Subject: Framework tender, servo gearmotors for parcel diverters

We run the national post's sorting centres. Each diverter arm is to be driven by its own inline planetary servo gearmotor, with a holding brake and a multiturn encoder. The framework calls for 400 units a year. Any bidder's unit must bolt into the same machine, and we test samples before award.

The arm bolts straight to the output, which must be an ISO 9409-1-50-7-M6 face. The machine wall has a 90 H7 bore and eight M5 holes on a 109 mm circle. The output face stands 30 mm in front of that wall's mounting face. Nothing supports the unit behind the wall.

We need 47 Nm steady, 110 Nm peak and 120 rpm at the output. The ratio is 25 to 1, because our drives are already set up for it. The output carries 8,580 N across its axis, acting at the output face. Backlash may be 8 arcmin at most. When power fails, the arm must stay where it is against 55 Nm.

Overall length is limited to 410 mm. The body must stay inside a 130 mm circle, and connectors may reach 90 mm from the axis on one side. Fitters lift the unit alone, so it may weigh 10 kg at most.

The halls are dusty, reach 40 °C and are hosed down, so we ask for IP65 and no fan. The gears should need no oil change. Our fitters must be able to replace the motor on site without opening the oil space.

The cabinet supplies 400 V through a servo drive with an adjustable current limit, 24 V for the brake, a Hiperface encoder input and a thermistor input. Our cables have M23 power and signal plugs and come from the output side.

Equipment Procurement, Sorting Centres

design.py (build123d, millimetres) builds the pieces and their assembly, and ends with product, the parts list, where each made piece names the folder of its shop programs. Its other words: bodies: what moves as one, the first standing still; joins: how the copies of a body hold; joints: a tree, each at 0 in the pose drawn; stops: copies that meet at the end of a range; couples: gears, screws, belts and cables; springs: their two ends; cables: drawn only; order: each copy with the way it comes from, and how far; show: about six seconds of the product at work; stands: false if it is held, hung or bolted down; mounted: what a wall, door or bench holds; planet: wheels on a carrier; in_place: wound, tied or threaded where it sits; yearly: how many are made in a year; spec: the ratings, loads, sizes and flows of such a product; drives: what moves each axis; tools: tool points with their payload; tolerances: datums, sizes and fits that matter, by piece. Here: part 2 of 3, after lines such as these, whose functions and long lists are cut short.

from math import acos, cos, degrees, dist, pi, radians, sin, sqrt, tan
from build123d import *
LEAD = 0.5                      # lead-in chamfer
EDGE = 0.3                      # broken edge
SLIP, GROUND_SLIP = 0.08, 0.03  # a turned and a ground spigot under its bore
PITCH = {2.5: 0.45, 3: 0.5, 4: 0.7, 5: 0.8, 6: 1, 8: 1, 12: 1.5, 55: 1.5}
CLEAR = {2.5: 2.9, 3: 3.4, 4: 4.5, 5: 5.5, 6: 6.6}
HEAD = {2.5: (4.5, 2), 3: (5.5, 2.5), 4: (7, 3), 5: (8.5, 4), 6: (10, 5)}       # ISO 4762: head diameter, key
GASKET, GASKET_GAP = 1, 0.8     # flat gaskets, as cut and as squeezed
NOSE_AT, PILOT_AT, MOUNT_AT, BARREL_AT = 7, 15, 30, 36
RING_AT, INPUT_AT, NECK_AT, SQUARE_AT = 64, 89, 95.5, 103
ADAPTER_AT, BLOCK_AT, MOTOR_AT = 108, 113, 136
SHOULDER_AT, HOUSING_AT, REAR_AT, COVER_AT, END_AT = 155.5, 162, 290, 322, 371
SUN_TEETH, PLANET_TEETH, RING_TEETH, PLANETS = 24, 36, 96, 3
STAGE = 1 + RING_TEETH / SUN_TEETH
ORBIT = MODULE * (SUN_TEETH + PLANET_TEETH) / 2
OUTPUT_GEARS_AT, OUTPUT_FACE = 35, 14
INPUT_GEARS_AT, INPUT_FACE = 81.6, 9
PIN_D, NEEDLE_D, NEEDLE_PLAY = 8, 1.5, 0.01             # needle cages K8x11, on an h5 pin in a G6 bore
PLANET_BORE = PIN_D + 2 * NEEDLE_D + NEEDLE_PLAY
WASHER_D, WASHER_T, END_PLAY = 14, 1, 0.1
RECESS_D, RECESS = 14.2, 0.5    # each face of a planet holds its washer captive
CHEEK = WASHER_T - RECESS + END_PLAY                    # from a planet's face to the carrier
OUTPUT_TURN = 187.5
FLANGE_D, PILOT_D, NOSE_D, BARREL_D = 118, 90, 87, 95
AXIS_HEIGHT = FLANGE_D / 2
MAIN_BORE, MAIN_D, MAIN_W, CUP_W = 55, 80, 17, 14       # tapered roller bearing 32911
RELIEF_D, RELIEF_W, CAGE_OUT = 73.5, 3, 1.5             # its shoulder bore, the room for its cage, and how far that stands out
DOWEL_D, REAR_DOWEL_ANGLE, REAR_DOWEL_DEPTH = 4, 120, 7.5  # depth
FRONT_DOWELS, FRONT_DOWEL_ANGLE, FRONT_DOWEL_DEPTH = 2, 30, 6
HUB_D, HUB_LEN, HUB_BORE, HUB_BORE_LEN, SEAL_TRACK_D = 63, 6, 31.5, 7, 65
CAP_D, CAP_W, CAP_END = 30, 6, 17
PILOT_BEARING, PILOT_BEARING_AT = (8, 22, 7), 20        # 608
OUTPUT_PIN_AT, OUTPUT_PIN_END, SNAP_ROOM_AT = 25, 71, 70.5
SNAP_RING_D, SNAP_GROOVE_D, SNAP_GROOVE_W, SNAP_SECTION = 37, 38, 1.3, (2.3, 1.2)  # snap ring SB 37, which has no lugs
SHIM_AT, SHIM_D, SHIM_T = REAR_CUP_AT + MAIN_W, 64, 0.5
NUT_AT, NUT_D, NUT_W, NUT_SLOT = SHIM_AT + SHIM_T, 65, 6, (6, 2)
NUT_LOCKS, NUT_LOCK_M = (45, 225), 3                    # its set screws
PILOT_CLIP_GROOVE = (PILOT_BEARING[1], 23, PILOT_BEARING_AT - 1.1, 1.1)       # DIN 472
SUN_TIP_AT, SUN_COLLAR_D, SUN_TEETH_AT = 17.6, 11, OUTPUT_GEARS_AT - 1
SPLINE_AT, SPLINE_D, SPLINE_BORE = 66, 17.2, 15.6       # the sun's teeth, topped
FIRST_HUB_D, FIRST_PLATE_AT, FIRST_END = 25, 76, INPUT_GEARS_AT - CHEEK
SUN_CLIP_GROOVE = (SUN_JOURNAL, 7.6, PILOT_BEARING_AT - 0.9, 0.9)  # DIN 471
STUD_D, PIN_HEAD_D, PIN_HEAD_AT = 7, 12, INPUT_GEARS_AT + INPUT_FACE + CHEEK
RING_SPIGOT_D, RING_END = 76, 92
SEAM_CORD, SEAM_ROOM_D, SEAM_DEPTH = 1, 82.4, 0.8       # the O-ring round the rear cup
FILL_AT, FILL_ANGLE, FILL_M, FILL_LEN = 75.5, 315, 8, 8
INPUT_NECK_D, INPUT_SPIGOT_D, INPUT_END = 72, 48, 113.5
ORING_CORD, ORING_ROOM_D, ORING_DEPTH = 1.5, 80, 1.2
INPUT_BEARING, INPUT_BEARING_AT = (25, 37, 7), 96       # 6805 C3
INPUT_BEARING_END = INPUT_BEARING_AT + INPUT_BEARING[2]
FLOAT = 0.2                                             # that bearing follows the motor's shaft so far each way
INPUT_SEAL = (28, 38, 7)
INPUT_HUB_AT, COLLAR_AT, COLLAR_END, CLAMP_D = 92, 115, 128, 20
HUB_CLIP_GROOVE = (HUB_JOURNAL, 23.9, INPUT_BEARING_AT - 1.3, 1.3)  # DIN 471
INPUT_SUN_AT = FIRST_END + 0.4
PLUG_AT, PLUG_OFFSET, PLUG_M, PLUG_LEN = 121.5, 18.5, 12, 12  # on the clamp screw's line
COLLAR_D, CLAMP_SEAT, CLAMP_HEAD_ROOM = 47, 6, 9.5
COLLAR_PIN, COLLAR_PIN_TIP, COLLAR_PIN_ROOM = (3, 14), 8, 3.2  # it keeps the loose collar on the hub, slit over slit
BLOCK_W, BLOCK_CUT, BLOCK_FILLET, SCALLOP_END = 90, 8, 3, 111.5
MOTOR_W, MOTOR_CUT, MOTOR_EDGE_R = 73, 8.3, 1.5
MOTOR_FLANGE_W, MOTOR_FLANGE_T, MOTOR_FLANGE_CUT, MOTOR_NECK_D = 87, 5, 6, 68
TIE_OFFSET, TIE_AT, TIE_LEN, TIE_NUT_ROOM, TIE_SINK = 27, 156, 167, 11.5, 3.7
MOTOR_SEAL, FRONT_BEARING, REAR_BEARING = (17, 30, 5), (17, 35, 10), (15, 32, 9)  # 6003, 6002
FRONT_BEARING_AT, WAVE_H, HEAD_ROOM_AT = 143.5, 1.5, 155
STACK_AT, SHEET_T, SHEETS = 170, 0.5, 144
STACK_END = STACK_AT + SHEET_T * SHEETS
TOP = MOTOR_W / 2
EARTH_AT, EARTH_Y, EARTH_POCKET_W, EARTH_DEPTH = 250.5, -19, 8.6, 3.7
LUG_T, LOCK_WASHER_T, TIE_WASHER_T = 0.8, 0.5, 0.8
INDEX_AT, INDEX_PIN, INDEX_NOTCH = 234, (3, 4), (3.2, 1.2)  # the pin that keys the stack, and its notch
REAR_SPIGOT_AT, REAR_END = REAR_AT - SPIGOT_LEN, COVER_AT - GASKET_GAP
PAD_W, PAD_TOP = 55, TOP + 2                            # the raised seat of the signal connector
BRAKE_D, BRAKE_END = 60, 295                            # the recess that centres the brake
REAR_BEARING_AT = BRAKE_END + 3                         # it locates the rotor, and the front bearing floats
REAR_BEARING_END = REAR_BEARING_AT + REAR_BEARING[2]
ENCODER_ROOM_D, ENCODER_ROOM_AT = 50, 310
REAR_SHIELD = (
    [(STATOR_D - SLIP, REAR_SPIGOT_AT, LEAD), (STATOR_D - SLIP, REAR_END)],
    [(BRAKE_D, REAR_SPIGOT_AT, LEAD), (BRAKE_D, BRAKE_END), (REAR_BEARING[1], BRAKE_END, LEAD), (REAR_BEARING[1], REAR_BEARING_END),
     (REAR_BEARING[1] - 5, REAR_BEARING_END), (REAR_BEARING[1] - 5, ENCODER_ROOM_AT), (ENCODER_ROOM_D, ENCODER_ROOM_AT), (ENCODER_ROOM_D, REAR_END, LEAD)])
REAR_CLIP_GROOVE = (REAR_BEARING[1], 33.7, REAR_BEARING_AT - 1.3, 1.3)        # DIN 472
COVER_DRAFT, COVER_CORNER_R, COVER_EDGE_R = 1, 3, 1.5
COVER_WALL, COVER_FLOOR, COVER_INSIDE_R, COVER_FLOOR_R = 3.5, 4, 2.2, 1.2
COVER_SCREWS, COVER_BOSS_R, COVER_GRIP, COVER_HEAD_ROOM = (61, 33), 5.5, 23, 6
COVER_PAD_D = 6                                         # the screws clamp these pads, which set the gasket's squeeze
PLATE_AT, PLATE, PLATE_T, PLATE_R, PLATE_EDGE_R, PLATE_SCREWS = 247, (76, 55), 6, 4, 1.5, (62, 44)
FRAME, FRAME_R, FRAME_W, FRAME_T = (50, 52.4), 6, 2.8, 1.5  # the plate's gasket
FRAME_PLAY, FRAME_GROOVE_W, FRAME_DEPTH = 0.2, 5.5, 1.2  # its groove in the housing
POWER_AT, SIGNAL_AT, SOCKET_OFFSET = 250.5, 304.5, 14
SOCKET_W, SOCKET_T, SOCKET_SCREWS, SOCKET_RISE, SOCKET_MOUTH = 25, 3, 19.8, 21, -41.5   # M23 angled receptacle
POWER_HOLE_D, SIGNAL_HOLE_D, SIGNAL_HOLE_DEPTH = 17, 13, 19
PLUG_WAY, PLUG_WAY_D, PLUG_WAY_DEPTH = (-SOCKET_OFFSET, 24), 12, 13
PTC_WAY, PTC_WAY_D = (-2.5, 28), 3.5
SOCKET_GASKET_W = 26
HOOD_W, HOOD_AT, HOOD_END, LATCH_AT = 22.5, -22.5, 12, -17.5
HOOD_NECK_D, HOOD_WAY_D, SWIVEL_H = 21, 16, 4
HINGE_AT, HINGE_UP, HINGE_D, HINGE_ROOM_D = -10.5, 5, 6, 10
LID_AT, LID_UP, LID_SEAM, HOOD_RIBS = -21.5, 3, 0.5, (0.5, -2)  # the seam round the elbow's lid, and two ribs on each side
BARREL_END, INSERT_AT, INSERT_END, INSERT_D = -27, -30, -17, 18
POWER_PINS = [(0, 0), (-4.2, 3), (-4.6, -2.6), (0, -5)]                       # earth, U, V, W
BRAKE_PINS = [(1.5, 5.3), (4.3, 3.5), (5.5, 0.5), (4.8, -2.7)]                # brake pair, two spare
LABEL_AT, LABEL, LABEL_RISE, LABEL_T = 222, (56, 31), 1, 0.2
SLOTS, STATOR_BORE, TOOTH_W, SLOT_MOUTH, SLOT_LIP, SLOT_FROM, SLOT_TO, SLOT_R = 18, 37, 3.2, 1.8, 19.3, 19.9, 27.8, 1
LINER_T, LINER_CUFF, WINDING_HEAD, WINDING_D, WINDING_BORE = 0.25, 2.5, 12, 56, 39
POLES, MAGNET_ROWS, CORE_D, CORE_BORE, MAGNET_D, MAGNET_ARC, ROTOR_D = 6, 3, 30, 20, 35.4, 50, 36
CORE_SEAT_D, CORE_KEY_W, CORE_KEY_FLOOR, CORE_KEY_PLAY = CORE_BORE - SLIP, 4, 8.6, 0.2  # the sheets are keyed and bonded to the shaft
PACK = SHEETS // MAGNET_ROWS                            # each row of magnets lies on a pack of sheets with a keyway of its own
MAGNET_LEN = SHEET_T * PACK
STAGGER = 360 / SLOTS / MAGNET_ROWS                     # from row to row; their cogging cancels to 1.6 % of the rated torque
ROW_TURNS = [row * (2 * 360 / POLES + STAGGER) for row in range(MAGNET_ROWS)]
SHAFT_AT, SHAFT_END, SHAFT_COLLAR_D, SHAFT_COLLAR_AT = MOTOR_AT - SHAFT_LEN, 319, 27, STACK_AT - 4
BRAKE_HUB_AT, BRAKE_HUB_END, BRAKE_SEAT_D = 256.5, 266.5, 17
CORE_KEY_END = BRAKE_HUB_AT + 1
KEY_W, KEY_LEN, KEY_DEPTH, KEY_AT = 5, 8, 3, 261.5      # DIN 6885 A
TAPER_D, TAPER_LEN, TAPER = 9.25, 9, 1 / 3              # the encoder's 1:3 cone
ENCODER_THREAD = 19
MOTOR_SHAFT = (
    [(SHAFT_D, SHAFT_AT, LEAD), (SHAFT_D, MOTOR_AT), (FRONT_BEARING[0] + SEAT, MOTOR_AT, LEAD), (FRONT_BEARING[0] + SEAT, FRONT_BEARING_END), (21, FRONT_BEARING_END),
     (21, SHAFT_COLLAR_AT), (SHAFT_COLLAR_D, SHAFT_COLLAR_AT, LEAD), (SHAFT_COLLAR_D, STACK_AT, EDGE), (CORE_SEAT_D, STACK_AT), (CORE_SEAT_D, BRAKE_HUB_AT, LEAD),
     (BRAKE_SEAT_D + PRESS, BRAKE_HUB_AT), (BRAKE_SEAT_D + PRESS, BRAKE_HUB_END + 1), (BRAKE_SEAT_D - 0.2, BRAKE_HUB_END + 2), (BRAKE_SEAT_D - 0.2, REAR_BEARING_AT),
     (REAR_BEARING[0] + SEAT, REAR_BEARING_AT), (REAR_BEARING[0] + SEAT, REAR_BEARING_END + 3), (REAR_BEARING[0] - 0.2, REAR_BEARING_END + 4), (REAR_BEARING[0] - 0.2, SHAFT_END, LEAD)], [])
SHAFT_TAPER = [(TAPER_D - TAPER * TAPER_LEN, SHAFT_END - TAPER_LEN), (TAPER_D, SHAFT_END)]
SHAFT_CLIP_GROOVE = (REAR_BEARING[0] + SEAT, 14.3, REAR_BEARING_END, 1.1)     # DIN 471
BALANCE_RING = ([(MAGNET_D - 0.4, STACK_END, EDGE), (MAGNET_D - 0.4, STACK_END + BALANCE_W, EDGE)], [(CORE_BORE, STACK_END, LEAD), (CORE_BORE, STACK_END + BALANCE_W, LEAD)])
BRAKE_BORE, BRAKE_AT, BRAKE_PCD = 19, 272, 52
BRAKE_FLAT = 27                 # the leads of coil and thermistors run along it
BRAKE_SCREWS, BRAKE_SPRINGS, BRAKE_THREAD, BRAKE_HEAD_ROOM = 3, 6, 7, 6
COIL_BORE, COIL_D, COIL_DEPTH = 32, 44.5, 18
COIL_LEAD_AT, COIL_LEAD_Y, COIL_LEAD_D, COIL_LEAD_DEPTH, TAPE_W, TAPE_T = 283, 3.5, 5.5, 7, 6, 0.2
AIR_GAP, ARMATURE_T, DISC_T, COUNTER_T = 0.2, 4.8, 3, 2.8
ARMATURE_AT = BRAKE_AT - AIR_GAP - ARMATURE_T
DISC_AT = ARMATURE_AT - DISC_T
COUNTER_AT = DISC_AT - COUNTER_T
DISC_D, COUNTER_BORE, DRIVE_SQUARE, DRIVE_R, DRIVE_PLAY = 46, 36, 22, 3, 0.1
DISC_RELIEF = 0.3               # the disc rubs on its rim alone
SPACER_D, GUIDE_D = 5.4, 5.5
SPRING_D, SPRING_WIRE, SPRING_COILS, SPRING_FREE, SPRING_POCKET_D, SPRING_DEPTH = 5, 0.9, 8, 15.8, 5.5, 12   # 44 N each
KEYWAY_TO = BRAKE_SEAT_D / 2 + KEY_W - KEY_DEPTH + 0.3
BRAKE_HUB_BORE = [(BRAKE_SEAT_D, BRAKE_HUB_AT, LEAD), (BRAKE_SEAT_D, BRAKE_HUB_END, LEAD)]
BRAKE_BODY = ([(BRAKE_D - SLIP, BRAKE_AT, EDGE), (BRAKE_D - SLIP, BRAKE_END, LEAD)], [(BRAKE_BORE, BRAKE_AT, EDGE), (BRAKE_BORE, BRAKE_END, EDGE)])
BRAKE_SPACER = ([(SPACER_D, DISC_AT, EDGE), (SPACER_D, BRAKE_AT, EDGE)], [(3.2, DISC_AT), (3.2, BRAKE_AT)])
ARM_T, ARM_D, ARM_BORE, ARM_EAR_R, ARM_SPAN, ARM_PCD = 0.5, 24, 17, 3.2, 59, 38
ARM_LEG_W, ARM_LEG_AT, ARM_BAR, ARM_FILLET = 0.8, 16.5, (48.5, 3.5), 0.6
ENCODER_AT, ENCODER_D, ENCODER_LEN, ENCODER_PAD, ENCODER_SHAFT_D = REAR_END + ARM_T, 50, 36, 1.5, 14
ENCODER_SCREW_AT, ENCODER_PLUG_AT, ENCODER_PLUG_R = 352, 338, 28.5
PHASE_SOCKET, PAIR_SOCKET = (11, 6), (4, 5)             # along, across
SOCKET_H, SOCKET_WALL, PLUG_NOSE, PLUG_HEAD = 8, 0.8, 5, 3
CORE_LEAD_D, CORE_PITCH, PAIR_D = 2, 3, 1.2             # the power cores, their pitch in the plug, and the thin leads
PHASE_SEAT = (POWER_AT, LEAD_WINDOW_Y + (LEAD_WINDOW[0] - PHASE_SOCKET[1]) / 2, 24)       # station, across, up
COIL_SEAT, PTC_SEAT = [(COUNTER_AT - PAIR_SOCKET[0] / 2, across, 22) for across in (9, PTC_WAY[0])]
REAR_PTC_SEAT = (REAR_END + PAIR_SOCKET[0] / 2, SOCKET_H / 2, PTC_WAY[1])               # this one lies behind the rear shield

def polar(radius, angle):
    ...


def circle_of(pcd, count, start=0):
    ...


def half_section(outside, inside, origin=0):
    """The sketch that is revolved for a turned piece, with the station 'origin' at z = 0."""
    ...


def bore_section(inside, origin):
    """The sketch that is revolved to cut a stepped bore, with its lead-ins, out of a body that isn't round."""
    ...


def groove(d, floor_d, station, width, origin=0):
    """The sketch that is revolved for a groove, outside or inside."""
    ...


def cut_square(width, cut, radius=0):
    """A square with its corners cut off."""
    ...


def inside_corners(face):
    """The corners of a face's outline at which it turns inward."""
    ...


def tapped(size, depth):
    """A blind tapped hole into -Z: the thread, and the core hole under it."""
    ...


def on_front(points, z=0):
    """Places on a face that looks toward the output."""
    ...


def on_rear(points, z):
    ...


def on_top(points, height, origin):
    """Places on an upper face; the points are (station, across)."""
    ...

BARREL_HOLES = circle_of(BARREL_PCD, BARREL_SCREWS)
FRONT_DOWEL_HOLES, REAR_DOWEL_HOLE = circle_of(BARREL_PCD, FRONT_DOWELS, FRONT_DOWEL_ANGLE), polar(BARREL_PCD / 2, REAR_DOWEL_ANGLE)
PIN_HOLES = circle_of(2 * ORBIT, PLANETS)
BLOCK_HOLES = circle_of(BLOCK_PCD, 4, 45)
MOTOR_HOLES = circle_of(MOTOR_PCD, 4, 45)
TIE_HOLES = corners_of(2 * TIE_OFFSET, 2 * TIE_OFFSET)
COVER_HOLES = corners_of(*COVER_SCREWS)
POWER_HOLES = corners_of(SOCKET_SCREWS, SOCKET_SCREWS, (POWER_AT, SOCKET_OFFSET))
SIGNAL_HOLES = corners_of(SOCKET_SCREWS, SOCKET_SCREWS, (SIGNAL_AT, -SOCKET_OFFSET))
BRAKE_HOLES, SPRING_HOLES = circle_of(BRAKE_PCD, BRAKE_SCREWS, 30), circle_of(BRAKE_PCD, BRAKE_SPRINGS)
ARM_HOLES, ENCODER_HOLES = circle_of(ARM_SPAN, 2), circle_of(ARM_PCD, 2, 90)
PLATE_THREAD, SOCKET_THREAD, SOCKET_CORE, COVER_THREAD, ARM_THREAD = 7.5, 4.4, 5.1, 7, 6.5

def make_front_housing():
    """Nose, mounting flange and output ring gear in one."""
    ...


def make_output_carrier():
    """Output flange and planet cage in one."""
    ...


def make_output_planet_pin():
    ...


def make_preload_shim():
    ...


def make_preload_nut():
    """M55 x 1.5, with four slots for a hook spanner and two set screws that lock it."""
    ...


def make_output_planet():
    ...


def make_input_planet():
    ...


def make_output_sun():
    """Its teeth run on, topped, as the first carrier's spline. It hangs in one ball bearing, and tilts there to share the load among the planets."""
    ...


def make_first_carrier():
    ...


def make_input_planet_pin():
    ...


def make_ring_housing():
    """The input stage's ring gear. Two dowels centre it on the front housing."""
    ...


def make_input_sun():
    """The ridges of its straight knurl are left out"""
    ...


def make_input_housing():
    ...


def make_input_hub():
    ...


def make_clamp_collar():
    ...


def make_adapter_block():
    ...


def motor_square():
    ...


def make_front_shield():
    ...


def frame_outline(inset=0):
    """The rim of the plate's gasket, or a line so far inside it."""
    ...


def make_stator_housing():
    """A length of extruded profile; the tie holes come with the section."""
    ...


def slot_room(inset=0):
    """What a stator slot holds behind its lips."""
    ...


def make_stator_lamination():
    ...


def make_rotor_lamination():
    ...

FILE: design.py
def make_motor_shaft():
    with BuildPart() as shaft:
        revolve(half_section(*MOTOR_SHAFT, SHAFT_AT), Axis.Z)
        revolve(groove(*SHAFT_CLIP_GROOVE, SHAFT_AT), Axis.Z, mode=Mode.SUBTRACT)
        revolve(bore_section(SHAFT_TAPER, SHAFT_AT), Axis.Z, mode=Mode.SUBTRACT)
        with Locations((0, 0, SHAFT_END - SHAFT_AT)):
            add(tapped(5, ENCODER_THREAD), mode=Mode.SUBTRACT)
        with BuildSketch(Plane.YZ.offset(BRAKE_SEAT_D / 2 - KEY_DEPTH)):
            with Locations((0, KEY_AT - SHAFT_AT)):
                SlotOverall(KEY_LEN, KEY_W, rotation=90)
        extrude(amount=2 * KEY_DEPTH, mode=Mode.SUBTRACT)
        for turn in ROW_TURNS:
            with BuildSketch(Rot(0, 0, turn) * Plane.YZ.offset(CORE_KEY_FLOOR).location):
                with Locations((0, (STACK_AT + CORE_KEY_END) / 2 - SHAFT_AT)):
                    SlotCenterToCenter(CORE_KEY_END - STACK_AT, CORE_KEY_W, rotation=90)
            extrude(amount=SHAFT_COLLAR_D / 2, mode=Mode.SUBTRACT)
    return shaft.part


def make_balance_ring():
    with BuildPart() as ring:
        revolve(half_section(*BALANCE_RING, STACK_END), Axis.Z)
    return ring.part


def make_rear_shield():
    length = REAR_END - REAR_AT
    with BuildPart() as shield:
        with BuildSketch():
            add(motor_square())
            Rectangle(PAD_W, PAD_TOP, align=(Align.CENTER, Align.MIN))
        extrude(amount=length)
        revolve(half_section(REAR_SHIELD[0], [], REAR_AT), Axis.Z)
        revolve(bore_section(REAR_SHIELD[1], REAR_AT), Axis.Z, mode=Mode.SUBTRACT)
        revolve(groove(*REAR_CLIP_GROOVE, REAR_AT), Axis.Z, mode=Mode.SUBTRACT)
        with Locations(on_rear(TIE_HOLES, length)):
            CounterBoreHole(CLEAR[4] / 2, TIE_NUT_ROOM / 2, TIE_SINK)
        with Locations(on_rear(BRAKE_HOLES, length)):
            CounterBoreHole(CLEAR[3] / 2, BRAKE_HEAD_ROOM / 2, REAR_END - ENCODER_ROOM_AT)
        with Locations(on_rear([PTC_WAY], length)):
            Hole(PTC_WAY_D / 2)
        with Locations(on_rear([PLUG_WAY], length)):
            Hole(PLUG_WAY_D / 2, PLUG_WAY_DEPTH)
        with Locations(on_rear(COVER_HOLES, length)):
            add(tapped(3, COVER_THREAD), mode=Mode.SUBTRACT)
        with Locations(on_rear(ARM_HOLES, length)):
            add(tapped(2.5, ARM_THREAD), mode=Mode.SUBTRACT)
        with Locations(on_top([(SIGNAL_AT, -SOCKET_OFFSET)], PAD_TOP, REAR_AT)):
            Hole(SIGNAL_HOLE_D / 2, SIGNAL_HOLE_DEPTH)
        with Locations(on_top(SIGNAL_HOLES, PAD_TOP, REAR_AT)):
            add(tapped(2.5, SOCKET_THREAD), mode=Mode.SUBTRACT)
    return shield.part


def cover_room(inset=0):
    """The cover's inside, with a boss for each screw."""
    wall = COVER_WALL + inset
    with BuildSketch() as sketch:
        add(cut_square(MOTOR_W - 2 * wall, MOTOR_CUT - wall * (2 - sqrt(2))))
        for x, y in COVER_HOLES:
            SlotCenterPoint((x * 1.2, y), (x, y), 2 * (COVER_BOSS_R + inset), mode=Mode.SUBTRACT)
        fillet(sketch.vertices().filter_by(lambda v: max(abs(v.X), abs(v.Y)) > max(COVER_SCREWS) / 2 + 0.1), COVER_INSIDE_R - inset)
    return sketch.sketch


def cover_outside(stock=0):
    """The drafted outside; 'stock' carries it on past the rim."""
    spread = stock * tan(radians(COVER_DRAFT))
    with BuildPart() as outside:
        with BuildSketch(Plane.XY.offset(-stock)):
            add(cut_square(MOTOR_W + 2 * spread, MOTOR_CUT + spread * (2 - sqrt(2)), COVER_CORNER_R + spread))
        extrude(amount=END_AT - COVER_AT + stock, taper=COVER_DRAFT)
        fillet(outside.edges().group_by(Axis.Z)[-1], COVER_EDGE_R)
    return outside.part


def cover_inside(stock=0):
    with BuildPart() as inside:
        for z in (-stock, END_AT - COVER_AT - COVER_FLOOR):
            with BuildSketch(Plane.XY.offset(z)):
                add(cover_room(z * tan(radians(COVER_DRAFT))))
        loft(ruled=True)
        fillet(inside.edges().group_by(Axis.Z)[-1], COVER_FLOOR_R)
    return inside.part


def make_rear_cover():
    length = END_AT - COVER_AT
    with BuildPart() as cover:
        add(cover_outside())
        add(cover_inside(), mode=Mode.SUBTRACT)
        with BuildSketch():
            with Locations(COVER_HOLES):
                Circle(COVER_PAD_D / 2)
        extrude(amount=-GASKET_GAP)
        with Locations(on_rear(COVER_HOLES, length)):
            CounterBoreHole(CLEAR[3] / 2, COVER_HEAD_ROOM / 2, length - COVER_GRIP)
    return cover.part


def make_cover_gasket():
    with BuildPart() as gasket:
        with BuildSketch():
            add(motor_square())
            add(cover_room(), mode=Mode.SUBTRACT)
            with Locations(COVER_HOLES):
                Circle(COVER_PAD_D / 2 + FRAME_PLAY, mode=Mode.SUBTRACT)
        extrude(amount=GASKET)
    return gasket.part


def plate_outline():
    with BuildSketch() as sketch:
        RectangleRounded(*PLATE, PLATE_R)
        with GridLocations(*PLATE_SCREWS, 2, 2):
            Circle(CLEAR[4] / 2, mode=Mode.SUBTRACT)
    return sketch.sketch


def make_connector_plate():
    """Lies flat: X toward the rear, Z up. The connector's holes are blind, so no water passes them."""
    with BuildPart() as plate:
        extrude(plate_outline(), PLATE_T)
        fillet(plate.faces().sort_by(Axis.Z)[-1].outer_wire().edges(), PLATE_EDGE_R)
        with Locations((POWER_AT - PLATE_AT, SOCKET_OFFSET, PLATE_T)):
            Hole(POWER_HOLE_D / 2)
            with GridLocations(SOCKET_SCREWS, SOCKET_SCREWS, 2, 2):
                Hole(2.5 / 2, SOCKET_THREAD)
                Hole((2.5 - PITCH[2.5]) / 2, SOCKET_CORE)
    return plate.part


def make_plate_gasket():
    with BuildPart() as gasket:
        with BuildSketch():
            add(frame_outline())
            add(frame_outline(FRAME_W), mode=Mode.SUBTRACT)
        extrude(amount=FRAME_T)
    return gasket.part


def make_nameplate():
    with BuildPart() as label:
        with BuildSketch():
            RectangleRounded(*LABEL, 2)
        extrude(amount=LABEL_T)
    return label.part


def make_torque_arm():
    """Two slender legs lead from the shield's ears to a diagonal bar, and two more, square to them, on to the encoder's pads.
    It is stiff round the axis, and lets the encoder follow the shaft's run-out and end play."""
    with BuildPart() as arm:
        with BuildSketch() as sketch:
            Circle(ARM_D / 2)
            SlotOverall(*ARM_BAR, rotation=45)
            for side in (1, -1):
                with Locations((0, side * ARM_PCD / 2)):
                    Circle(ARM_EAR_R)
                SlotCenterPoint((side * (ARM_SPAN + ARM_PCD) / 4, 0), (side * ARM_SPAN / 2, 0), 2 * ARM_EAR_R)
                with Locations((side * ARM_LEG_AT / 2, side * ARM_LEG_AT)):
                    Rectangle(ARM_LEG_AT, ARM_LEG_W)
                with Locations((side * ARM_LEG_AT, side * ARM_LEG_AT / 2)):
                    Rectangle(ARM_LEG_W, ARM_LEG_AT)
            fillet(inside_corners(sketch.face()), ARM_FILLET)
            Circle(ARM_BORE / 2, mode=Mode.SUBTRACT)
            with Locations(ARM_HOLES + ENCODER_HOLES):
                Circle(CLEAR[2.5] / 2, mode=Mode.SUBTRACT)
        extrude(amount=ARM_T)
    return arm.part


# ---------------------------------------------------------------- brake
def brake_outline(d=BRAKE_D, flat=BRAKE_FLAT):
    with BuildSketch() as sketch:
        Circle(d / 2)
        with Locations((0, flat)):
            Rectangle(d, d, align=(Align.CENTER, Align.MIN), mode=Mode.SUBTRACT)
    return sketch.sketch


def make_brake_body():
    length = BRAKE_END - BRAKE_AT
    with BuildPart() as body:
        revolve(half_section(*BRAKE_BODY, BRAKE_AT), Axis.Z)
        extrude(brake_outline(), length, dir=(0, 0, 1), mode=Mode.INTERSECT)
        with BuildSketch():
            Circle(COIL_D / 2)
            Circle(COIL_BORE / 2, mode=Mode.SUBTRACT)
        extrude(amount=COIL_DEPTH, mode=Mode.SUBTRACT)
        with Locations(on_front(SPRING_HOLES)):
            Hole(SPRING_POCKET_D / 2, SPRING_DEPTH)
        with Locations(on_front(BRAKE_HOLES) + on_rear(BRAKE_HOLES, length)):
            add(tapped(3, BRAKE_THREAD), mode=Mode.SUBTRACT)
        with Locations(on_top([(COIL_LEAD_AT, COIL_LEAD_Y)], BRAKE_FLAT, BRAKE_AT)):
            Hole(COIL_LEAD_D / 2, COIL_LEAD_DEPTH)
    return body.part


def brake_plate(bore, hole, thickness):
    with BuildPart() as plate:
        with BuildSketch():
            add(brake_outline())
            Circle(bore / 2, mode=Mode.SUBTRACT)
            with Locations(BRAKE_HOLES):
                Circle(hole / 2, mode=Mode.SUBTRACT)
        extrude(amount=thickness)
    return plate.part


def make_armature():
    return brake_plate(BRAKE_BORE, GUIDE_D, ARMATURE_T)


def make_counterplate():
    return brake_plate(COUNTER_BORE, CLEAR[3], COUNTER_T)


def drive_square(play=0):
    with BuildSketch() as sketch:
        RectangleRounded(DRIVE_SQUARE + play, DRIVE_SQUARE + play, DRIVE_R, rotation=45)
    return sketch.sketch


def make_friction_disc():
    with BuildPart() as disc:
        with BuildSketch():
            Circle(DISC_D / 2)
            add(drive_square(DRIVE_PLAY), mode=Mode.SUBTRACT)
        extrude(amount=DISC_T)
        with Locations((0, 0, DISC_T)):
            Hole(COUNTER_BORE / 2, DISC_RELIEF)
    return disc.part


def make_brake_hub():
    with BuildPart() as hub:
        extrude(drive_square(), BRAKE_HUB_END - BRAKE_HUB_AT)
        chamfer(hub.edges().group_by(Axis.Z)[-1], LEAD)
        with BuildSketch():
            Rectangle(KEYWAY_TO, KEY_W, align=(Align.MIN, Align.CENTER))
        extrude(amount=BRAKE_HUB_END - BRAKE_HUB_AT, mode=Mode.SUBTRACT)
        revolve(bore_section(BRAKE_HUB_BORE, BRAKE_HUB_AT), Axis.Z, mode=Mode.SUBTRACT)
    return hub.part


def make_brake_spacer():
    with BuildPart() as spacer:
        revolve(half_section(*BRAKE_SPACER, DISC_AT), Axis.Z)
    return spacer.part


def make_brake_spring():
    return tube(SPRING_D - 2 * SPRING_WIRE, SPRING_D, SPRING_DEPTH + AIR_GAP)


# ---------------------------------------------------------------- standard parts and bought units
def turned(outside, inside=()):
    with BuildPart() as part:
        revolve(half_section(list(outside), list(inside)), Axis.Z)
    return part.part


def tube(bore, d, length):
    return turned([(d, 0), (d, length)], [(bore, 0), (bore, length)])


def socket_head(outline, key, depth):
    """A turned screw or plug with a hexagon socket in its top."""
    with BuildPart() as screw:
        revolve(half_section(outline, []), Axis.Z)
        with BuildSketch(Plane.XY.offset(outline[-1][1])):
            RegularPolygon(key / 2, 6, major_radius=False)
        extrude(amount=-depth, mode=Mode.SUBTRACT)
    return screw.part


def make_cap_screw(size, length):
    head_d, key = HEAD[size]
    return socket_head([(size, -length, 0.1 * size), (size, 0), (head_d, 0), (head_d, size, 0.1 * size)], key, 0.55 * size)


def make_button_screw(length):
    return socket_head([(4, -length, 0.4), (4, 0), (7.6, 0), (7.6, 0.35), (6.9, 0.9), (5.4, 1.65), (3.4, 2.2)], 2.5, 1.4)


def make_access_plug():
    return socket_head([(PLUG_M, -PLUG_LEN, 1), (PLUG_M, 0), (17, 0), (17, 3, LEAD)], 6, 7)


def make_set_screw(size, length):
    return socket_head([(size, -length, 0.1 * size), (size, 0)], size / 2, size / 2)


def make_nut():
    """ISO 4032 M4."""
    with BuildPart() as nut:
        with BuildSketch():
            RegularPolygon(7 / 2, 6, major_radius=False)
        extrude(amount=3.2)
        revolve(half_section([(8.2, 0, 0.5), (8.2, 3.2, 0.5)], [(4, 0), (4, 3.2)]), Axis.Z, mode=Mode.INTERSECT)
    return nut.part


def make_tie_rod():
    return turned([(4, -TIE_LEN, 0.4), (4, 0, 0.4)])


def make_dowel(d, length):
    return turned([(d, 0, 0.1 * d), (d, length, 0.1 * d)])


def make_key():
    with BuildPart() as key:
        with BuildSketch():
            SlotOverall(KEY_LEN, KEY_W)
        extrude(amount=KEY_W)
    return key.part


def bearing_split(bore, d):
    return bore + 0.32 * (d - bore)


def make_inner_ring(bore, d, width):
    split = bearing_split(bore, d)
    return turned([(split, 0), (split, width)], [(bore, 0, EDGE), (bore, width, EDGE)])


def make_outer_ring(bore, d, width):
    split = bearing_split(bore, d) + 0.1
    return turned([(d, 0, EDGE), (d, width, EDGE)], [(split, 0), (split, width)])


RACE_WIDE, RACE_NARROW = 77, 71.5


def make_bearing_cone():
    """With its rollers and their cage; its back face is z = 0."""
    return turned([(66, 0, LEAD), (66, MAIN_W - CUP_W), (RACE_WIDE - 0.1, MAIN_W - CUP_W), (RACE_NARROW + 0.3, MAIN_W - 1), (70, MAIN_W - 1), (69, MAIN_W + CAGE_OUT),
                   (64, MAIN_W + CAGE_OUT), (64, MAIN_W - 1), (61, MAIN_W - 1), (61, MAIN_W)], [(MAIN_BORE, 0, 1), (MAIN_BORE, MAIN_W, LEAD)])


def make_bearing_cup():
    return turned([(MAIN_D, MAIN_W - CUP_W, LEAD), (MAIN_D, MAIN_W, 1)], [(RACE_WIDE, MAIN_W - CUP_W), (RACE_NARROW, MAIN_W)])


def make_needle_cage(face):
    return tube(PIN_D + NEEDLE_PLAY, PLANET_BORE, face - 2 * RECESS)


def make_thrust_washer():
    return tube(PIN_D + 0.1, WASHER_D, WASHER_T)

def make_lip_seal(bore, d, width):
    """Closed side at z = 0. Rim and lip have their seats' sizes, without the rubber's oversize"""
    return turned([(d, 0), (d, width, LEAD), (d - 3, width), (d - 3, 1.5), (bore + 4, 1.5), (bore + 4, width - 0.5)],
                  [(bore + 0.2, 0), (bore + 1.4, 1.5), (bore, width - 2.5), (bore, width - 1.5), (bore + 1.4, width - 0.5)])


def make_output_seal():
    """With the shallow ring that is moulded in its face."""
    with BuildPart() as seal:
        add(make_lip_seal(SEAL_TRACK_D, MAIN_D, 7))
        add(tube(SEAL_TRACK_D + 3, SEAL_TRACK_D + 7, 0.4), mode=Mode.SUBTRACT)
    return seal.part


def make_sealing_cap():
    return turned([(CAP_D, 0, LEAD), (CAP_D, CAP_W, LEAD)], [(0, 0), (0, 1.5), (CAP_D - 4, 1.5), (CAP_D - 4, CAP_W)])


def make_circlip(seat, thickness, width):
    """A circlip as it sits in its groove, open at +X, with its two eyes."""
    d, floor_d = seat[:2]
    way = 1 if floor_d < d else -1
    eye_r = floor_d / 2 + way * 0.75 * width
    with BuildPart() as clip:
        with BuildSketch():
            Circle(max(floor_d / 2, floor_d / 2 + way * width))
            Circle(min(floor_d / 2, floor_d / 2 + way * width), mode=Mode.SUBTRACT)
            eyes = [polar(eye_r, side * degrees(1.2 * width / eye_r)) for side in (1, -1)]
            with Locations(eyes):
                Circle(0.6 * width)
                Circle(0.25 * width, mode=Mode.SUBTRACT)
            Rectangle(d, 1.3 * width, align=(Align.MIN, Align.CENTER), mode=Mode.SUBTRACT)
        extrude(amount=thickness)
    return clip.part


def make_snap_ring():
    """As it sits in its groove, open at -X."""
    width, thickness = SNAP_SECTION
    with BuildPart() as ring:
        with BuildSketch():
            Circle(SNAP_GROOVE_D / 2)
            Circle(SNAP_GROOVE_D / 2 - width, mode=Mode.SUBTRACT)
            Rectangle(SNAP_GROOVE_D, 2 * width, align=(Align.MAX, Align.CENTER), mode=Mode.SUBTRACT)
        extrude(amount=thickness)
    return ring.part


def make_spring_pin(d, length):
    """ISO 8752. Its slit is left out"""
    return tube(0.6 * d, d, length)


def make_o_ring(bore, cord):
    with BuildPart() as ring:
        Torus((bore + cord) / 2, cord / 2)
    return ring.part


def make_wave_washer():
    radius, thickness, rise = FRONT_BEARING[1] / 2 - 0.3, 0.4, WAVE_H + 0.2 - 0.4
    with BuildPart() as washer:
        with BuildSketch(Plane.XZ):
            with BuildLine():
                for z in (0, thickness):
                    ThreePointArc((-radius - 0.1, z + rise), (0, z), (radius + 0.1, z + rise))
                for x in (-radius - 0.1, radius + 0.1):
                    Line((x, rise), (x, rise + thickness))
            make_face()
        extrude(amount=radius + 1, both=True)
        add(tube(2 * radius - 7, 2 * radius, 2 * WAVE_H), mode=Mode.INTERSECT)
    return washer.part


def make_slot_liner():
    """Liner and wedge of one slot."""
    with BuildPart() as liner:
        with BuildSketch():
            add(slot_room())
            add(slot_room(LINER_T), mode=Mode.SUBTRACT)
        extrude(amount=STACK_END - STACK_AT + 2 * LINER_CUFF)
    return liner.part


def make_winding():
    """The wire in the eighteen slots and its two laced heads; z = 0 is the stack's front."""
    length, head = STACK_END - STACK_AT, WINDING_HEAD - LINER_CUFF
    with BuildPart() as winding:
        with BuildSketch(Plane.XY.offset(-WINDING_HEAD / 2)):
            with PolarLocations(0, SLOTS):
                add(slot_room(LINER_T))
        extrude(amount=length + WINDING_HEAD)
        with BuildSketch(Plane.XZ):
            with Locations([((WINDING_D + WINDING_BORE) / 4, z) for z in (-LINER_CUFF - head / 2, length + LINER_CUFF + head / 2)]):
                RectangleRounded((WINDING_D - WINDING_BORE) / 2, head, 2.5)
        revolve(axis=Axis.Z)
    return winding.part


def make_magnet():
    with BuildPart() as magnet:
        section = half_section([(MAGNET_D, 0), (MAGNET_D, MAGNET_LEN)], [(CORE_D, 0), (CORE_D, MAGNET_LEN)])
        revolve(section, Axis.Z, MAGNET_ARC)
    return magnet.part


def make_encoder_body():
    """With two pads for the torque arm, and the socket for its lead."""
    with BuildPart() as body:
        revolve(half_section([(ENCODER_D, ENCODER_PAD, LEAD), (ENCODER_D, ENCODER_LEN, 2)], [(ENCODER_SHAFT_D + 0.1, ENCODER_PAD), (ENCODER_SHAFT_D + 0.1, ENCODER_LEN)]), Axis.Z)
        with BuildSketch():
            with Locations(ENCODER_HOLES):
                Circle(3.5)
        extrude(amount=ENCODER_PAD)
        with Locations(on_front(ENCODER_HOLES)):
            add(tapped(2.5, 6), mode=Mode.SUBTRACT)
        with Locations(Rot(0, 0, 120) * Pos(ENCODER_PLUG_R - 1.5, 0, ENCODER_PLUG_AT + 6 - ENCODER_AT)):
            Box(8, 11, 8, align=(Align.CENTER, Align.CENTER, Align.MIN))
    return body.part


def make_encoder_plug():
    with BuildPart() as plug:
        Box(4.5, 10, 6, align=(Align.CENTER, Align.CENTER, Align.MIN))
        chamfer(plug.edges().filter_by(Axis.Z).sort_by(Axis.X)[-1], 1.2)
    return plug.part


def keyed_nose(size, play=0):
    """The section of a plug's nose, with one corner cut off."""
    with BuildSketch() as sketch:
        Rectangle(*[side - 2 * SOCKET_WALL - play for side in size])
        chamfer(sketch.vertices().sort_by(Axis((0, 0, 0), (1, 1, 0)))[-1], SOCKET_WALL)
    return sketch.sketch


def make_lead_socket(size):
    """It stands on z = 0. Its contacts and latch are left out"""
    with BuildPart() as socket:
        Box(*size, SOCKET_H, align=(Align.CENTER, Align.CENTER, Align.MIN))
        with BuildSketch(Plane.XY.offset(SOCKET_H)):
            add(keyed_nose(size))
        extrude(amount=-PLUG_NOSE, mode=Mode.SUBTRACT)
    return socket.part


def make_lead_plug(size):
    """As it sits in that socket."""
    with BuildPart() as plug:
        with BuildSketch(Plane.XY.offset(SOCKET_H)):
            add(keyed_nose(size, 0.1))
        extrude(amount=-PLUG_NOSE)
        with BuildSketch(Plane.XY.offset(SOCKET_H)):
            RectangleRounded(*size, SOCKET_WALL)
        extrude(amount=PLUG_HEAD)
    return plug.part


def make_lead_tape():
    """Wound round the brake and over the leads on its flat."""
    over_leads = PTC_WAY[1] + PAIR_D / 2
    with BuildPart() as tape:
        with BuildSketch():
            add(brake_outline(BRAKE_D - SLIP + 2 * TAPE_T, over_leads + TAPE_T))
            add(brake_outline(BRAKE_D - SLIP, over_leads), mode=Mode.SUBTRACT)
        extrude(amount=TAPE_W)
    return tape.part


def make_encoder_shaft():
    """z = 0 is the wide end of its cone."""
    nose, end = TAPER_LEN - 1, ENCODER_SCREW_AT - SHAFT_END
    return turned([(TAPER_D - TAPER * nose, -nose), (TAPER_D, 0), (TAPER_D, 1.5), (ENCODER_SHAFT_D, 1.5), (ENCODER_SHAFT_D, end)], [(5.3, -nose), (5.3, end)])


def along_socket(outside, inside=()):
    """A turned shape that lies along a connector's mouth."""
    return Pos(0, 0, SOCKET_RISE) * Rot(0, 90, 0) * turned(outside, inside)


def make_socket_base():
    """The flange and swivel neck of an angled receptacle; it stands on z = 0."""
    with BuildPart() as base:
        with BuildSketch():
            RectangleRounded(SOCKET_W, SOCKET_W, 3)
            with GridLocations(SOCKET_SCREWS, SOCKET_SCREWS, 2, 2):
                Circle(CLEAR[2.5] / 2, mode=Mode.SUBTRACT)
        extrude(amount=SOCKET_T)
        Cylinder(HOOD_NECK_D / 2 - 1.5, SOCKET_T + SWIVEL_H, align=(Align.CENTER, Align.CENTER, Align.MIN))
        Hole(HOOD_WAY_D / 2)
    return base.part


def hood_body(inset=0):
    """Eight-sided, and rounded behind."""
    with BuildPart() as body:
        with BuildSketch(Plane.YZ.offset(HOOD_AT)):
            with Locations((0, SOCKET_RISE)):
                RegularPolygon(HOOD_W / 2 - inset, 8, major_radius=False, rotation=22.5)
        extrude(amount=HOOD_END - HOOD_AT)
        with BuildSketch():
            SlotCenterPoint((HOOD_AT, 0), (HOOD_END - HOOD_W / 2 - 0.6, 0), HOOD_W + 1 - 2 * inset)
        extrude(amount=2 * SOCKET_RISE, mode=Mode.INTERSECT)
    return body.part


def make_socket_hood():
    """The hinged elbow on that neck, with its mouth toward -X."""
    side = Plane.XZ.shift_origin((0, 0, SOCKET_RISE))
    with BuildPart() as hood:
        add(hood_body())
        with BuildSketch(side):
            with Locations((LID_AT, 0)):
                Rectangle(LID_SEAM, HOOD_W + 1)
            with Locations((HINGE_AT, LID_UP)):
                Rectangle(HOOD_END - HINGE_AT, LID_SEAM, align=(Align.MIN, Align.CENTER))
            with Locations((HINGE_AT, HINGE_UP)):
                Circle(HINGE_ROOM_D / 2)
        extrude(amount=HOOD_W, both=True, mode=Mode.SUBTRACT)
        add(hood_body(LID_SEAM))
        with BuildSketch(side):
            with Locations((HINGE_AT, HINGE_UP)):
                Circle(HINGE_D / 2)
                with Locations((0, -HINGE_UP)):
                    SlotCenterToCenter(2 * HINGE_UP, 3.5, rotation=90)
            with Locations([(LID_AT + LID_SEAM, up) for up in HOOD_RIBS]):
                Rectangle(HINGE_AT - LID_AT - HINGE_D / 2, 0.8, align=(Align.MIN, Align.CENTER))
        extrude(amount=HOOD_W / 2 + 0.4, both=True)
        add(hood_body(-1.5), mode=Mode.INTERSECT)
        with BuildSketch(Plane.XY.offset(SOCKET_T)):
            Circle(HOOD_NECK_D / 2)
        extrude(amount=SOCKET_RISE - SOCKET_T)
        add(along_socket([(23.6, BARREL_END), (23.6, BARREL_END + 1.5), (22.6, BARREL_END + 1.5), (22.6, BARREL_END + 2), (24.4, BARREL_END + 2, EDGE),
                          (24.4, HOOD_AT - 0.7, EDGE), (22, HOOD_AT - 0.7), (22, HOOD_AT)]))
        with Locations((LATCH_AT, 0, SOCKET_RISE + HOOD_W / 2)):
            Box(2, 4.5, 1.6, mode=Mode.SUBTRACT)
        add(along_socket([(INSERT_D, BARREL_END), (INSERT_D, HOOD_WAY_D / 2 - 1.5)]), mode=Mode.SUBTRACT)
        Cylinder(HOOD_WAY_D / 2, SOCKET_RISE + 5, align=(Align.CENTER, Align.CENTER, Align.MIN), mode=Mode.SUBTRACT)
        Cylinder(HOOD_NECK_D / 2 - 1.5, SOCKET_T + SWIVEL_H, align=(Align.CENTER, Align.CENTER, Align.MIN), mode=Mode.SUBTRACT)
    return hood.part


def make_socket_gasket():
    with BuildPart() as gasket:
        with BuildSketch():
            Rectangle(SOCKET_GASKET_W, SOCKET_GASKET_W)
            Circle(POWER_HOLE_D / 2, mode=Mode.SUBTRACT)
            with GridLocations(SOCKET_SCREWS, SOCKET_SCREWS, 2, 2):
                Circle(CLEAR[2.5] / 2, mode=Mode.SUBTRACT)
        extrude(amount=GASKET)
    return gasket.part


def make_power_barrel():
    """M23 x 1, behind a plain nose."""
    return turned([(21.5, SOCKET_MOUTH + 1), (21.5, SOCKET_MOUTH + 7), (23, SOCKET_MOUTH + 7, LEAD), (23, BARREL_END)], [(20, SOCKET_MOUTH + 1), (20, BARREL_END)])


def make_signal_barrel():
    return turned([(22, SOCKET_MOUTH + 1, EDGE), (22, SOCKET_MOUTH + 4), (23, SOCKET_MOUTH + 4, EDGE), (23, BARREL_END)],
                  [(20, SOCKET_MOUTH + 1), (20, INSERT_AT), (INSERT_D, INSERT_AT), (INSERT_D, BARREL_END)])


def insert(outside, inside, pins):
    """An insulator along Z, with a hole for each (across, up, diameter)."""
    with BuildPart() as part:
        revolve(half_section(outside, inside), Axis.Z)
        for across, up, d in pins:
            with Locations((across, up, INSERT_END)):
                Hole(d / 2)
    return part.part


SIGNAL_PINS = circle_of(12, 9, 90) + circle_of(5, 3, 90)


def make_power_insert():
    return insert([(21.5, SOCKET_MOUTH, EDGE), (21.5, SOCKET_MOUTH + 1), (20, SOCKET_MOUTH + 1), (20, BARREL_END), (INSERT_D, BARREL_END), (INSERT_D, INSERT_END)],
                  [(INSERT_D, SOCKET_MOUTH), (INSERT_D, INSERT_AT), (0, INSERT_AT), (0, INSERT_END)], [(*pin, 2) for pin in POWER_PINS] + [(*pin, 1) for pin in BRAKE_PINS])


def make_signal_insert():
    return insert([(INSERT_D, INSERT_AT), (INSERT_D, INSERT_END)], [], [(*pin, 1) for pin in SIGNAL_PINS])


CONTACT_AT, CONTACT_END = -37, -15


def make_contact(d):
    return turned([(d, CONTACT_AT, 0.3 * d), (d, CONTACT_END)])


def make_earth_lug():
    """A ring terminal whose barrel points along +Y."""
    with BuildPart() as lug:
        with BuildSketch():
            Circle(4)
            Rectangle(3, 9, align=(Align.CENTER, Align.MIN))
            Circle(4.3 / 2, mode=Mode.SUBTRACT)
        extrude(amount=LUG_T)
        with BuildSketch(Plane.XZ.offset(-8.5)):
            with Locations((0, LUG_T / 2)):
                Circle(1.8)
        extrude(amount=-5)
    return lug.part


# ---------------------------------------------------------------- places
AXIS = Location(Plane((0, 0, AXIS_HEIGHT), x_dir=(0, 1, 0), z_dir=(1, 0, 0)))
FLIP = Rot(180, 0, 0)


def at(station, where=(0, 0), turn=0):
    return AXIS * Pos(*where, station) * Rot(0, 0, turn)


def spot(station, across=0, up=0):
    return [station, across, AXIS_HEIGHT + up]


def planet_angles(carrier_turn):
    return [carrier_turn + 360 * k / PLANETS for k in range(PLANETS)]


def planet_places(station, carrier_turn):
    """Each planet on its pin, turned so that its teeth mesh with ring and sun."""
    return [at(station, polar(ORBIT, a), 180 / PLANET_TEETH + a * (1 - RING_TEETH / PLANET_TEETH)) for a in planet_angles(carrier_turn)]


SUN_TURN = OUTPUT_TURN * STAGE
SQUEEZE = (GASKET - GASKET_GAP) / 2
POWER_Z, SIGNAL_Z = TOP + PLATE_T + GASKET_GAP, PAD_TOP + GASKET_GAP
POWER_MOUTH, SIGNAL_MOUTH = (SOCKET_OFFSET, POWER_Z + SOCKET_RISE), (-SOCKET_OFFSET, SIGNAL_Z + SOCKET_RISE)
PTC_ANGLES, PTC_D, PTC_LEN = (120, 140, 160), 2.5, 6
PTC_R, PTC_AT = (WINDING_D + PTC_D) / 2, STACK_END + (LINER_CUFF + WINDING_HEAD - PTC_LEN) / 2
PTC_PLACES = [Pos(spot(*PTC_SEAT)), Pos(spot(*REAR_PTC_SEAT)) * Rot(90, 0, 0)]
PLUG_PLACE = AXIS * on_top([(PLUG_AT, PLUG_OFFSET)], BLOCK_W / 2, 0)[0]
SIDE_PLUG_PLACE = AXIS * Rot(0, 0, 90) * on_top([(PLUG_AT, PLUG_OFFSET)], BLOCK_W / 2, 0)[0]

if __name__ == "__main__":
    cone, cup, washer, snap_ring = make_bearing_cone(), make_bearing_cup(), make_thrust_washer(), make_snap_ring()
    output_cage, input_cage = make_needle_cage(OUTPUT_FACE), make_needle_cage(INPUT_FACE)
    output_planet, input_planet, input_pin = make_output_planet(), make_input_planet(), make_input_planet_pin()
    output_pin, stator_sheet, rotor_sheet = make_output_planet_pin(), make_stator_lamination(), make_rotor_lamination()
    liner, magnet, thermistor = make_slot_liner(), make_magnet(), make_dowel(PTC_D, PTC_LEN)
    spacer, spring, plug = make_brake_spacer(), make_brake_spring(), make_access_plug()
    socket_base, hood, socket_gasket = make_socket_base(), make_socket_hood(), make_socket_gasket()
    barrel_screw, block_screw, motor_screw, tie_rod, tie_nut = make_cap_screw(4, 40), make_cap_screw(5, 14), make_cap_screw(6, 14), make_tie_rod(), make_nut()
    pair_socket, pair_plug, brake_mounting_screw = make_lead_socket(PAIR_SOCKET), make_lead_plug(PAIR_SOCKET), make_cap_screw(3, 20)
    brake_screw, cover_screw, socket_screw, arm_screw = make_cap_screw(3, 16), make_cap_screw(3, 30), make_cap_screw(2.5, 8), make_cap_screw(2.5, 6)
    plate_screw, thick_contact, thin_contact = make_button_screw(12), make_contact(2), make_contact(1)
    front_dowel, lock_screw = make_dowel(DOWEL_D, 12), make_set_screw(NUT_LOCK_M, 5)
    tie_washer, socket_washer = tube(4.3, 9, TIE_WASHER_T), tube(2.7, 4.8, LOCK_WASHER_T)
    socket_seats = [(*hole, z + SOCKET_T) for holes, z in ((POWER_HOLES, POWER_Z), (SIGNAL_HOLES, SIGNAL_Z)) for hole in holes]
    output_pins, input_pins = [polar(ORBIT, a) for a in planet_angles(OUTPUT_TURN)], PIN_HOLES
    assembly = Compound(children=[
        at(NOSE_AT) * make_front_housing(),  # Front housing-1
        at(0, turn=OUTPUT_TURN) * make_output_carrier(),  # Output carrier-1
        at(NOSE_AT + 0.5) * make_output_seal(),  # Output seal-1
        at(CAP_END - CAP_W) * make_sealing_cap(),  # Sealing cap-1
        *[place * cone for place in (at(PILOT_AT), at(SHIM_AT) * FLIP)],  # Main bearing cone
        *[place * cup for place in (at(PILOT_AT), at(SHIM_AT) * FLIP)],  # Main bearing cup
        at(SHIM_AT) * make_preload_shim(),  # Preload shim-1
        at(NUT_AT, turn=OUTPUT_TURN) * make_preload_nut(),  # Preload nut-1
        *[at(NUT_AT + NUT_W / 2, turn=OUTPUT_TURN + a) * Pos(NUT_D / 2, 0) * Rot(0, 90, 0) * lock_screw for a in NUT_LOCKS],  # Nut set screw
        *[place * output_planet for place in planet_places(OUTPUT_GEARS_AT, OUTPUT_TURN)],  # Output planet
        *[at(OUTPUT_PIN_AT, pin) * output_pin for pin in output_pins],  # Output planet pin
        at(OUTPUT_PIN_END, turn=OUTPUT_TURN) * snap_ring,  # Snap ring-1
        *[at(OUTPUT_GEARS_AT + RECESS, pin) * output_cage for pin in output_pins],  # Output needle cage
        *[at(INPUT_GEARS_AT + RECESS, pin) * input_cage for pin in input_pins],  # Needle cage
        *[at(z, pin) * washer for pin in output_pins for z in (OUTPUT_GEARS_AT - CHEEK, OUTPUT_GEARS_AT + OUTPUT_FACE + CHEEK - WASHER_T)],  # Thrust washer
        *[at(z, pin) * washer for pin in input_pins for z in (FIRST_END, PIN_HEAD_AT - WASHER_T)],  # Thrust washer
        at(PILOT_BEARING_AT) * make_inner_ring(*PILOT_BEARING),  # Sun bearing inner-1
        at(PILOT_BEARING_AT) * make_outer_ring(*PILOT_BEARING),  # Sun bearing outer-1
        at(PILOT_BEARING_AT - 1) * make_circlip(PILOT_CLIP_GROOVE, 1, 2.2),  # Sun bearing circlip-1
        at(PILOT_BEARING_AT - 0.8) * make_circlip(SUN_CLIP_GROOVE, 0.8, 1.5),  # Sun circlip-1
        at(SUN_TIP_AT, turn=SUN_TURN) * make_output_sun(),  # Output sun-1
        at(SPLINE_AT) * make_first_carrier(),  # First carrier-1
        *[place * input_planet for place in planet_places(INPUT_GEARS_AT, 0)],  # Input planet
        *[at(FIRST_PLATE_AT, pin) * input_pin for pin in input_pins],  # Input planet pin
        at(RING_AT) * make_ring_housing(),  # Ring housing-1
        *[at(RING_AT - FRONT_DOWEL_DEPTH, hole) * front_dowel for hole in FRONT_DOWEL_HOLES],  # Front dowel
        at(RING_AT + SEAM_DEPTH / 2) * make_o_ring(MAIN_D, SEAM_CORD),  # Seam O-ring-1
        at(INPUT_AT - REAR_DOWEL_DEPTH, REAR_DOWEL_HOLE) * make_dowel(DOWEL_D, 20),  # Rear dowel-1
        at(FILL_AT, polar(BARREL_D / 2 - 0.5, FILL_ANGLE), FILL_ANGLE) * Rot(0, 90, 0) * make_set_screw(FILL_M, FILL_LEN),  # Fill plug-1
        at(INPUT_AT + ORING_DEPTH / 2) * make_o_ring(RING_SPIGOT_D, ORING_CORD),  # Housing O-ring-1
        at(INPUT_AT) * make_input_housing(),  # Input housing-1
        *[at(NECK_AT, hole) * barrel_screw for hole in BARREL_HOLES],  # Barrel screw
        at(INPUT_SUN_AT) * make_input_sun(),  # Input sun-1
        at(INPUT_HUB_AT) * make_input_hub(),  # Input hub-1
        at(INPUT_BEARING_AT) * make_inner_ring(*INPUT_BEARING),  # Input bearing inner-1
        at(INPUT_BEARING_AT) * make_outer_ring(*INPUT_BEARING),  # Input bearing outer-1
        at(INPUT_BEARING_AT - 1.2) * make_circlip(HUB_CLIP_GROOVE, 1.2, 2.6),  # Hub circlip-1
        at(INPUT_BEARING_END + FLOAT) * snap_ring,  # Snap ring-2
        at(INPUT_END) * FLIP * make_lip_seal(*INPUT_SEAL),  # Input seal-1
        at(COLLAR_AT) * make_clamp_collar(),  # Clamp collar-1
        Pos(spot(PLUG_AT, 0, -COLLAR_PIN_TIP)) * FLIP * make_spring_pin(*COLLAR_PIN),  # Collar pin-1
        Pos(spot(PLUG_AT, PLUG_OFFSET, CLAMP_SEAT)) * make_cap_screw(5, 16),  # Clamp screw-1
        at(ADAPTER_AT) * make_adapter_block(),  # Adapter block-1
        *[at(BLOCK_AT, hole) * block_screw for hole in BLOCK_HOLES],  # Adapter screw
        *[place * plug for place in (PLUG_PLACE, SIDE_PLUG_PLACE)],  # Access plug
        at(MOTOR_AT) * make_front_shield(),  # Front shield-1
        *[at(MOTOR_AT + MOTOR_FLANGE_T, hole) * motor_screw for hole in MOTOR_HOLES],  # Motor screw
        at(MOTOR_AT + MOTOR_SEAL[2]) * FLIP * make_lip_seal(*MOTOR_SEAL),  # Motor seal-1
        at(FRONT_BEARING_AT - WAVE_H - 0.1) * make_wave_washer(),  # Wave washer-1
        at(FRONT_BEARING_AT) * make_inner_ring(*FRONT_BEARING),  # Front bearing inner-1
        at(FRONT_BEARING_AT) * make_outer_ring(*FRONT_BEARING),  # Front bearing outer-1
        at(HOUSING_AT) * make_stator_housing(),  # Stator housing-1
        *[at(STACK_AT + k * SHEET_T) * stator_sheet for k in range(SHEETS)],  # Stator lamination
        Pos(spot(INDEX_AT, 0, TOP - 0.5 - INDEX_PIN[1])) * make_spring_pin(*INDEX_PIN),  # Stator pin-1
        *[at(STACK_AT - LINER_CUFF, turn=360 * k / SLOTS) * liner for k in range(SLOTS)],  # Slot liner
        at(STACK_AT) * make_winding(),  # Stator winding-1
        *[at(PTC_AT, polar(PTC_R, a)) * thermistor for a in PTC_ANGLES],  # Thermistor
        *[place * pair_socket for place in PTC_PLACES],  # Thermistor socket
        *[place * pair_plug for place in PTC_PLACES],  # Thermistor plug
        Pos(spot(*PHASE_SEAT)) * make_lead_socket(PHASE_SOCKET),  # Phase socket-1
        Pos(spot(*PHASE_SEAT)) * make_lead_plug(PHASE_SOCKET),  # Phase plug-1
        at(SHAFT_AT) * make_motor_shaft(),  # Motor shaft-1
        *[at(STACK_AT + k * SHEET_T, turn=ROW_TURNS[k // PACK]) * rotor_sheet for k in range(SHEETS)],  # Rotor lamination
        *[at(STACK_AT + row * MAGNET_LEN, turn=360 * k / POLES + row * STAGGER - MAGNET_ARC / 2) * magnet for row in range(MAGNET_ROWS) for k in range(POLES)],  # Rotor magnet
        at(STACK_AT) * tube(MAGNET_D, ROTOR_D, STACK_END - STACK_AT),  # Rotor band-1
        at(STACK_END) * make_balance_ring(),  # Balance ring-1
        at(KEY_AT, (BRAKE_SEAT_D / 2 - KEY_DEPTH, 0)) * Rot(0, 90, 0) * make_key(),  # Brake key-1
        at(BRAKE_HUB_AT) * make_brake_hub(),  # Brake hub-1
        at(DISC_AT) * make_friction_disc(),  # Friction disc-1
        at(COUNTER_AT) * make_counterplate(),  # Counterplate-1
        at(ARMATURE_AT) * make_armature(),  # Armature-1
        at(BRAKE_AT) * make_brake_body(),  # Brake body-1
        at(BRAKE_AT + 0.5) * tube(COIL_BORE + 0.2, COIL_D - 0.2, COIL_DEPTH - 0.5),  # Brake coil-1
        Pos(spot(COIL_LEAD_AT, COIL_LEAD_Y, COIL_D / 2)) * tube(COIL_LEAD_D - 1, COIL_LEAD_D, BRAKE_FLAT - COIL_D / 2),  # Lead sleeve-1
        at(BRAKE_AT + 1) * make_lead_tape(),  # Lead tape-1
        *[at(BRAKE_AT - AIR_GAP, hole) * spring for hole in SPRING_HOLES],  # Brake spring
        *[at(DISC_AT, hole) * spacer for hole in BRAKE_HOLES],  # Brake spacer
        *[at(COUNTER_AT, hole) * FLIP * brake_screw for hole in BRAKE_HOLES],  # Brake screw
        *[at(ENCODER_ROOM_AT, hole) * brake_mounting_screw for hole in BRAKE_HOLES],  # Brake mounting screw
        Pos(spot(*COIL_SEAT)) * pair_socket,  # Brake socket-1
        Pos(spot(*COIL_SEAT)) * pair_plug,  # Brake plug-1
        at(REAR_AT) * make_rear_shield(),  # Rear shield-1
        *[at(TIE_AT + TIE_LEN, hole) * tie_rod for hole in TIE_HOLES],  # Tie rod
        *[at(REAR_END - TIE_SINK, hole) * tie_washer for hole in TIE_HOLES],  # Tie washer
        *[at(REAR_END - TIE_SINK + TIE_WASHER_T, hole) * tie_nut for hole in TIE_HOLES],  # Tie nut
        at(BRAKE_END, PTC_WAY) * tube(PTC_WAY_D - 1, PTC_WAY_D, REAR_END - BRAKE_END),  # Shield grommet-1
        at(REAR_BEARING_AT) * make_inner_ring(*REAR_BEARING),  # Rear bearing inner-1
        at(REAR_BEARING_AT) * make_outer_ring(*REAR_BEARING),  # Rear bearing outer-1
        at(REAR_BEARING_AT - 1.2) * make_circlip(REAR_CLIP_GROOVE, 1.2, 2.8),  # Rear bearing circlip-1
        at(REAR_BEARING_END) * make_circlip(SHAFT_CLIP_GROOVE, 1, 2.2),  # Shaft circlip-1
        at(REAR_END) * make_torque_arm(),  # Torque arm-1
        at(ENCODER_AT) * make_encoder_body(),  # Encoder body-1
        at(SHAFT_END) * make_encoder_shaft(),  # Encoder shaft-1
        at(ENCODER_SCREW_AT) * make_cap_screw(5, 50),  # Encoder screw-1
        at(ENCODER_PLUG_AT, polar(ENCODER_PLUG_R, 120), 120) * make_encoder_plug(),  # Encoder plug-1
        *[at(REAR_END, hole) * FLIP * arm_screw for hole in ENCODER_HOLES],  # Torque arm screw
        *[at(ENCODER_AT, hole) * arm_screw for hole in ARM_HOLES],  # Torque arm screw
        at(REAR_END - SQUEEZE) * make_cover_gasket(),  # Cover gasket-1
        at(COVER_AT) * make_rear_cover(),  # Rear cover-1
        *[at(COVER_AT + COVER_GRIP, hole) * cover_screw for hole in COVER_HOLES],  # Cover screw
        Pos(spot(EARTH_AT, EARTH_Y, TOP - EARTH_DEPTH)) * make_earth_lug(),  # Earth lug-1
        Pos(spot(EARTH_AT, EARTH_Y, TOP - EARTH_DEPTH + LUG_T)) * tube(4.3, 8, LOCK_WASHER_T),  # Earth washer-1
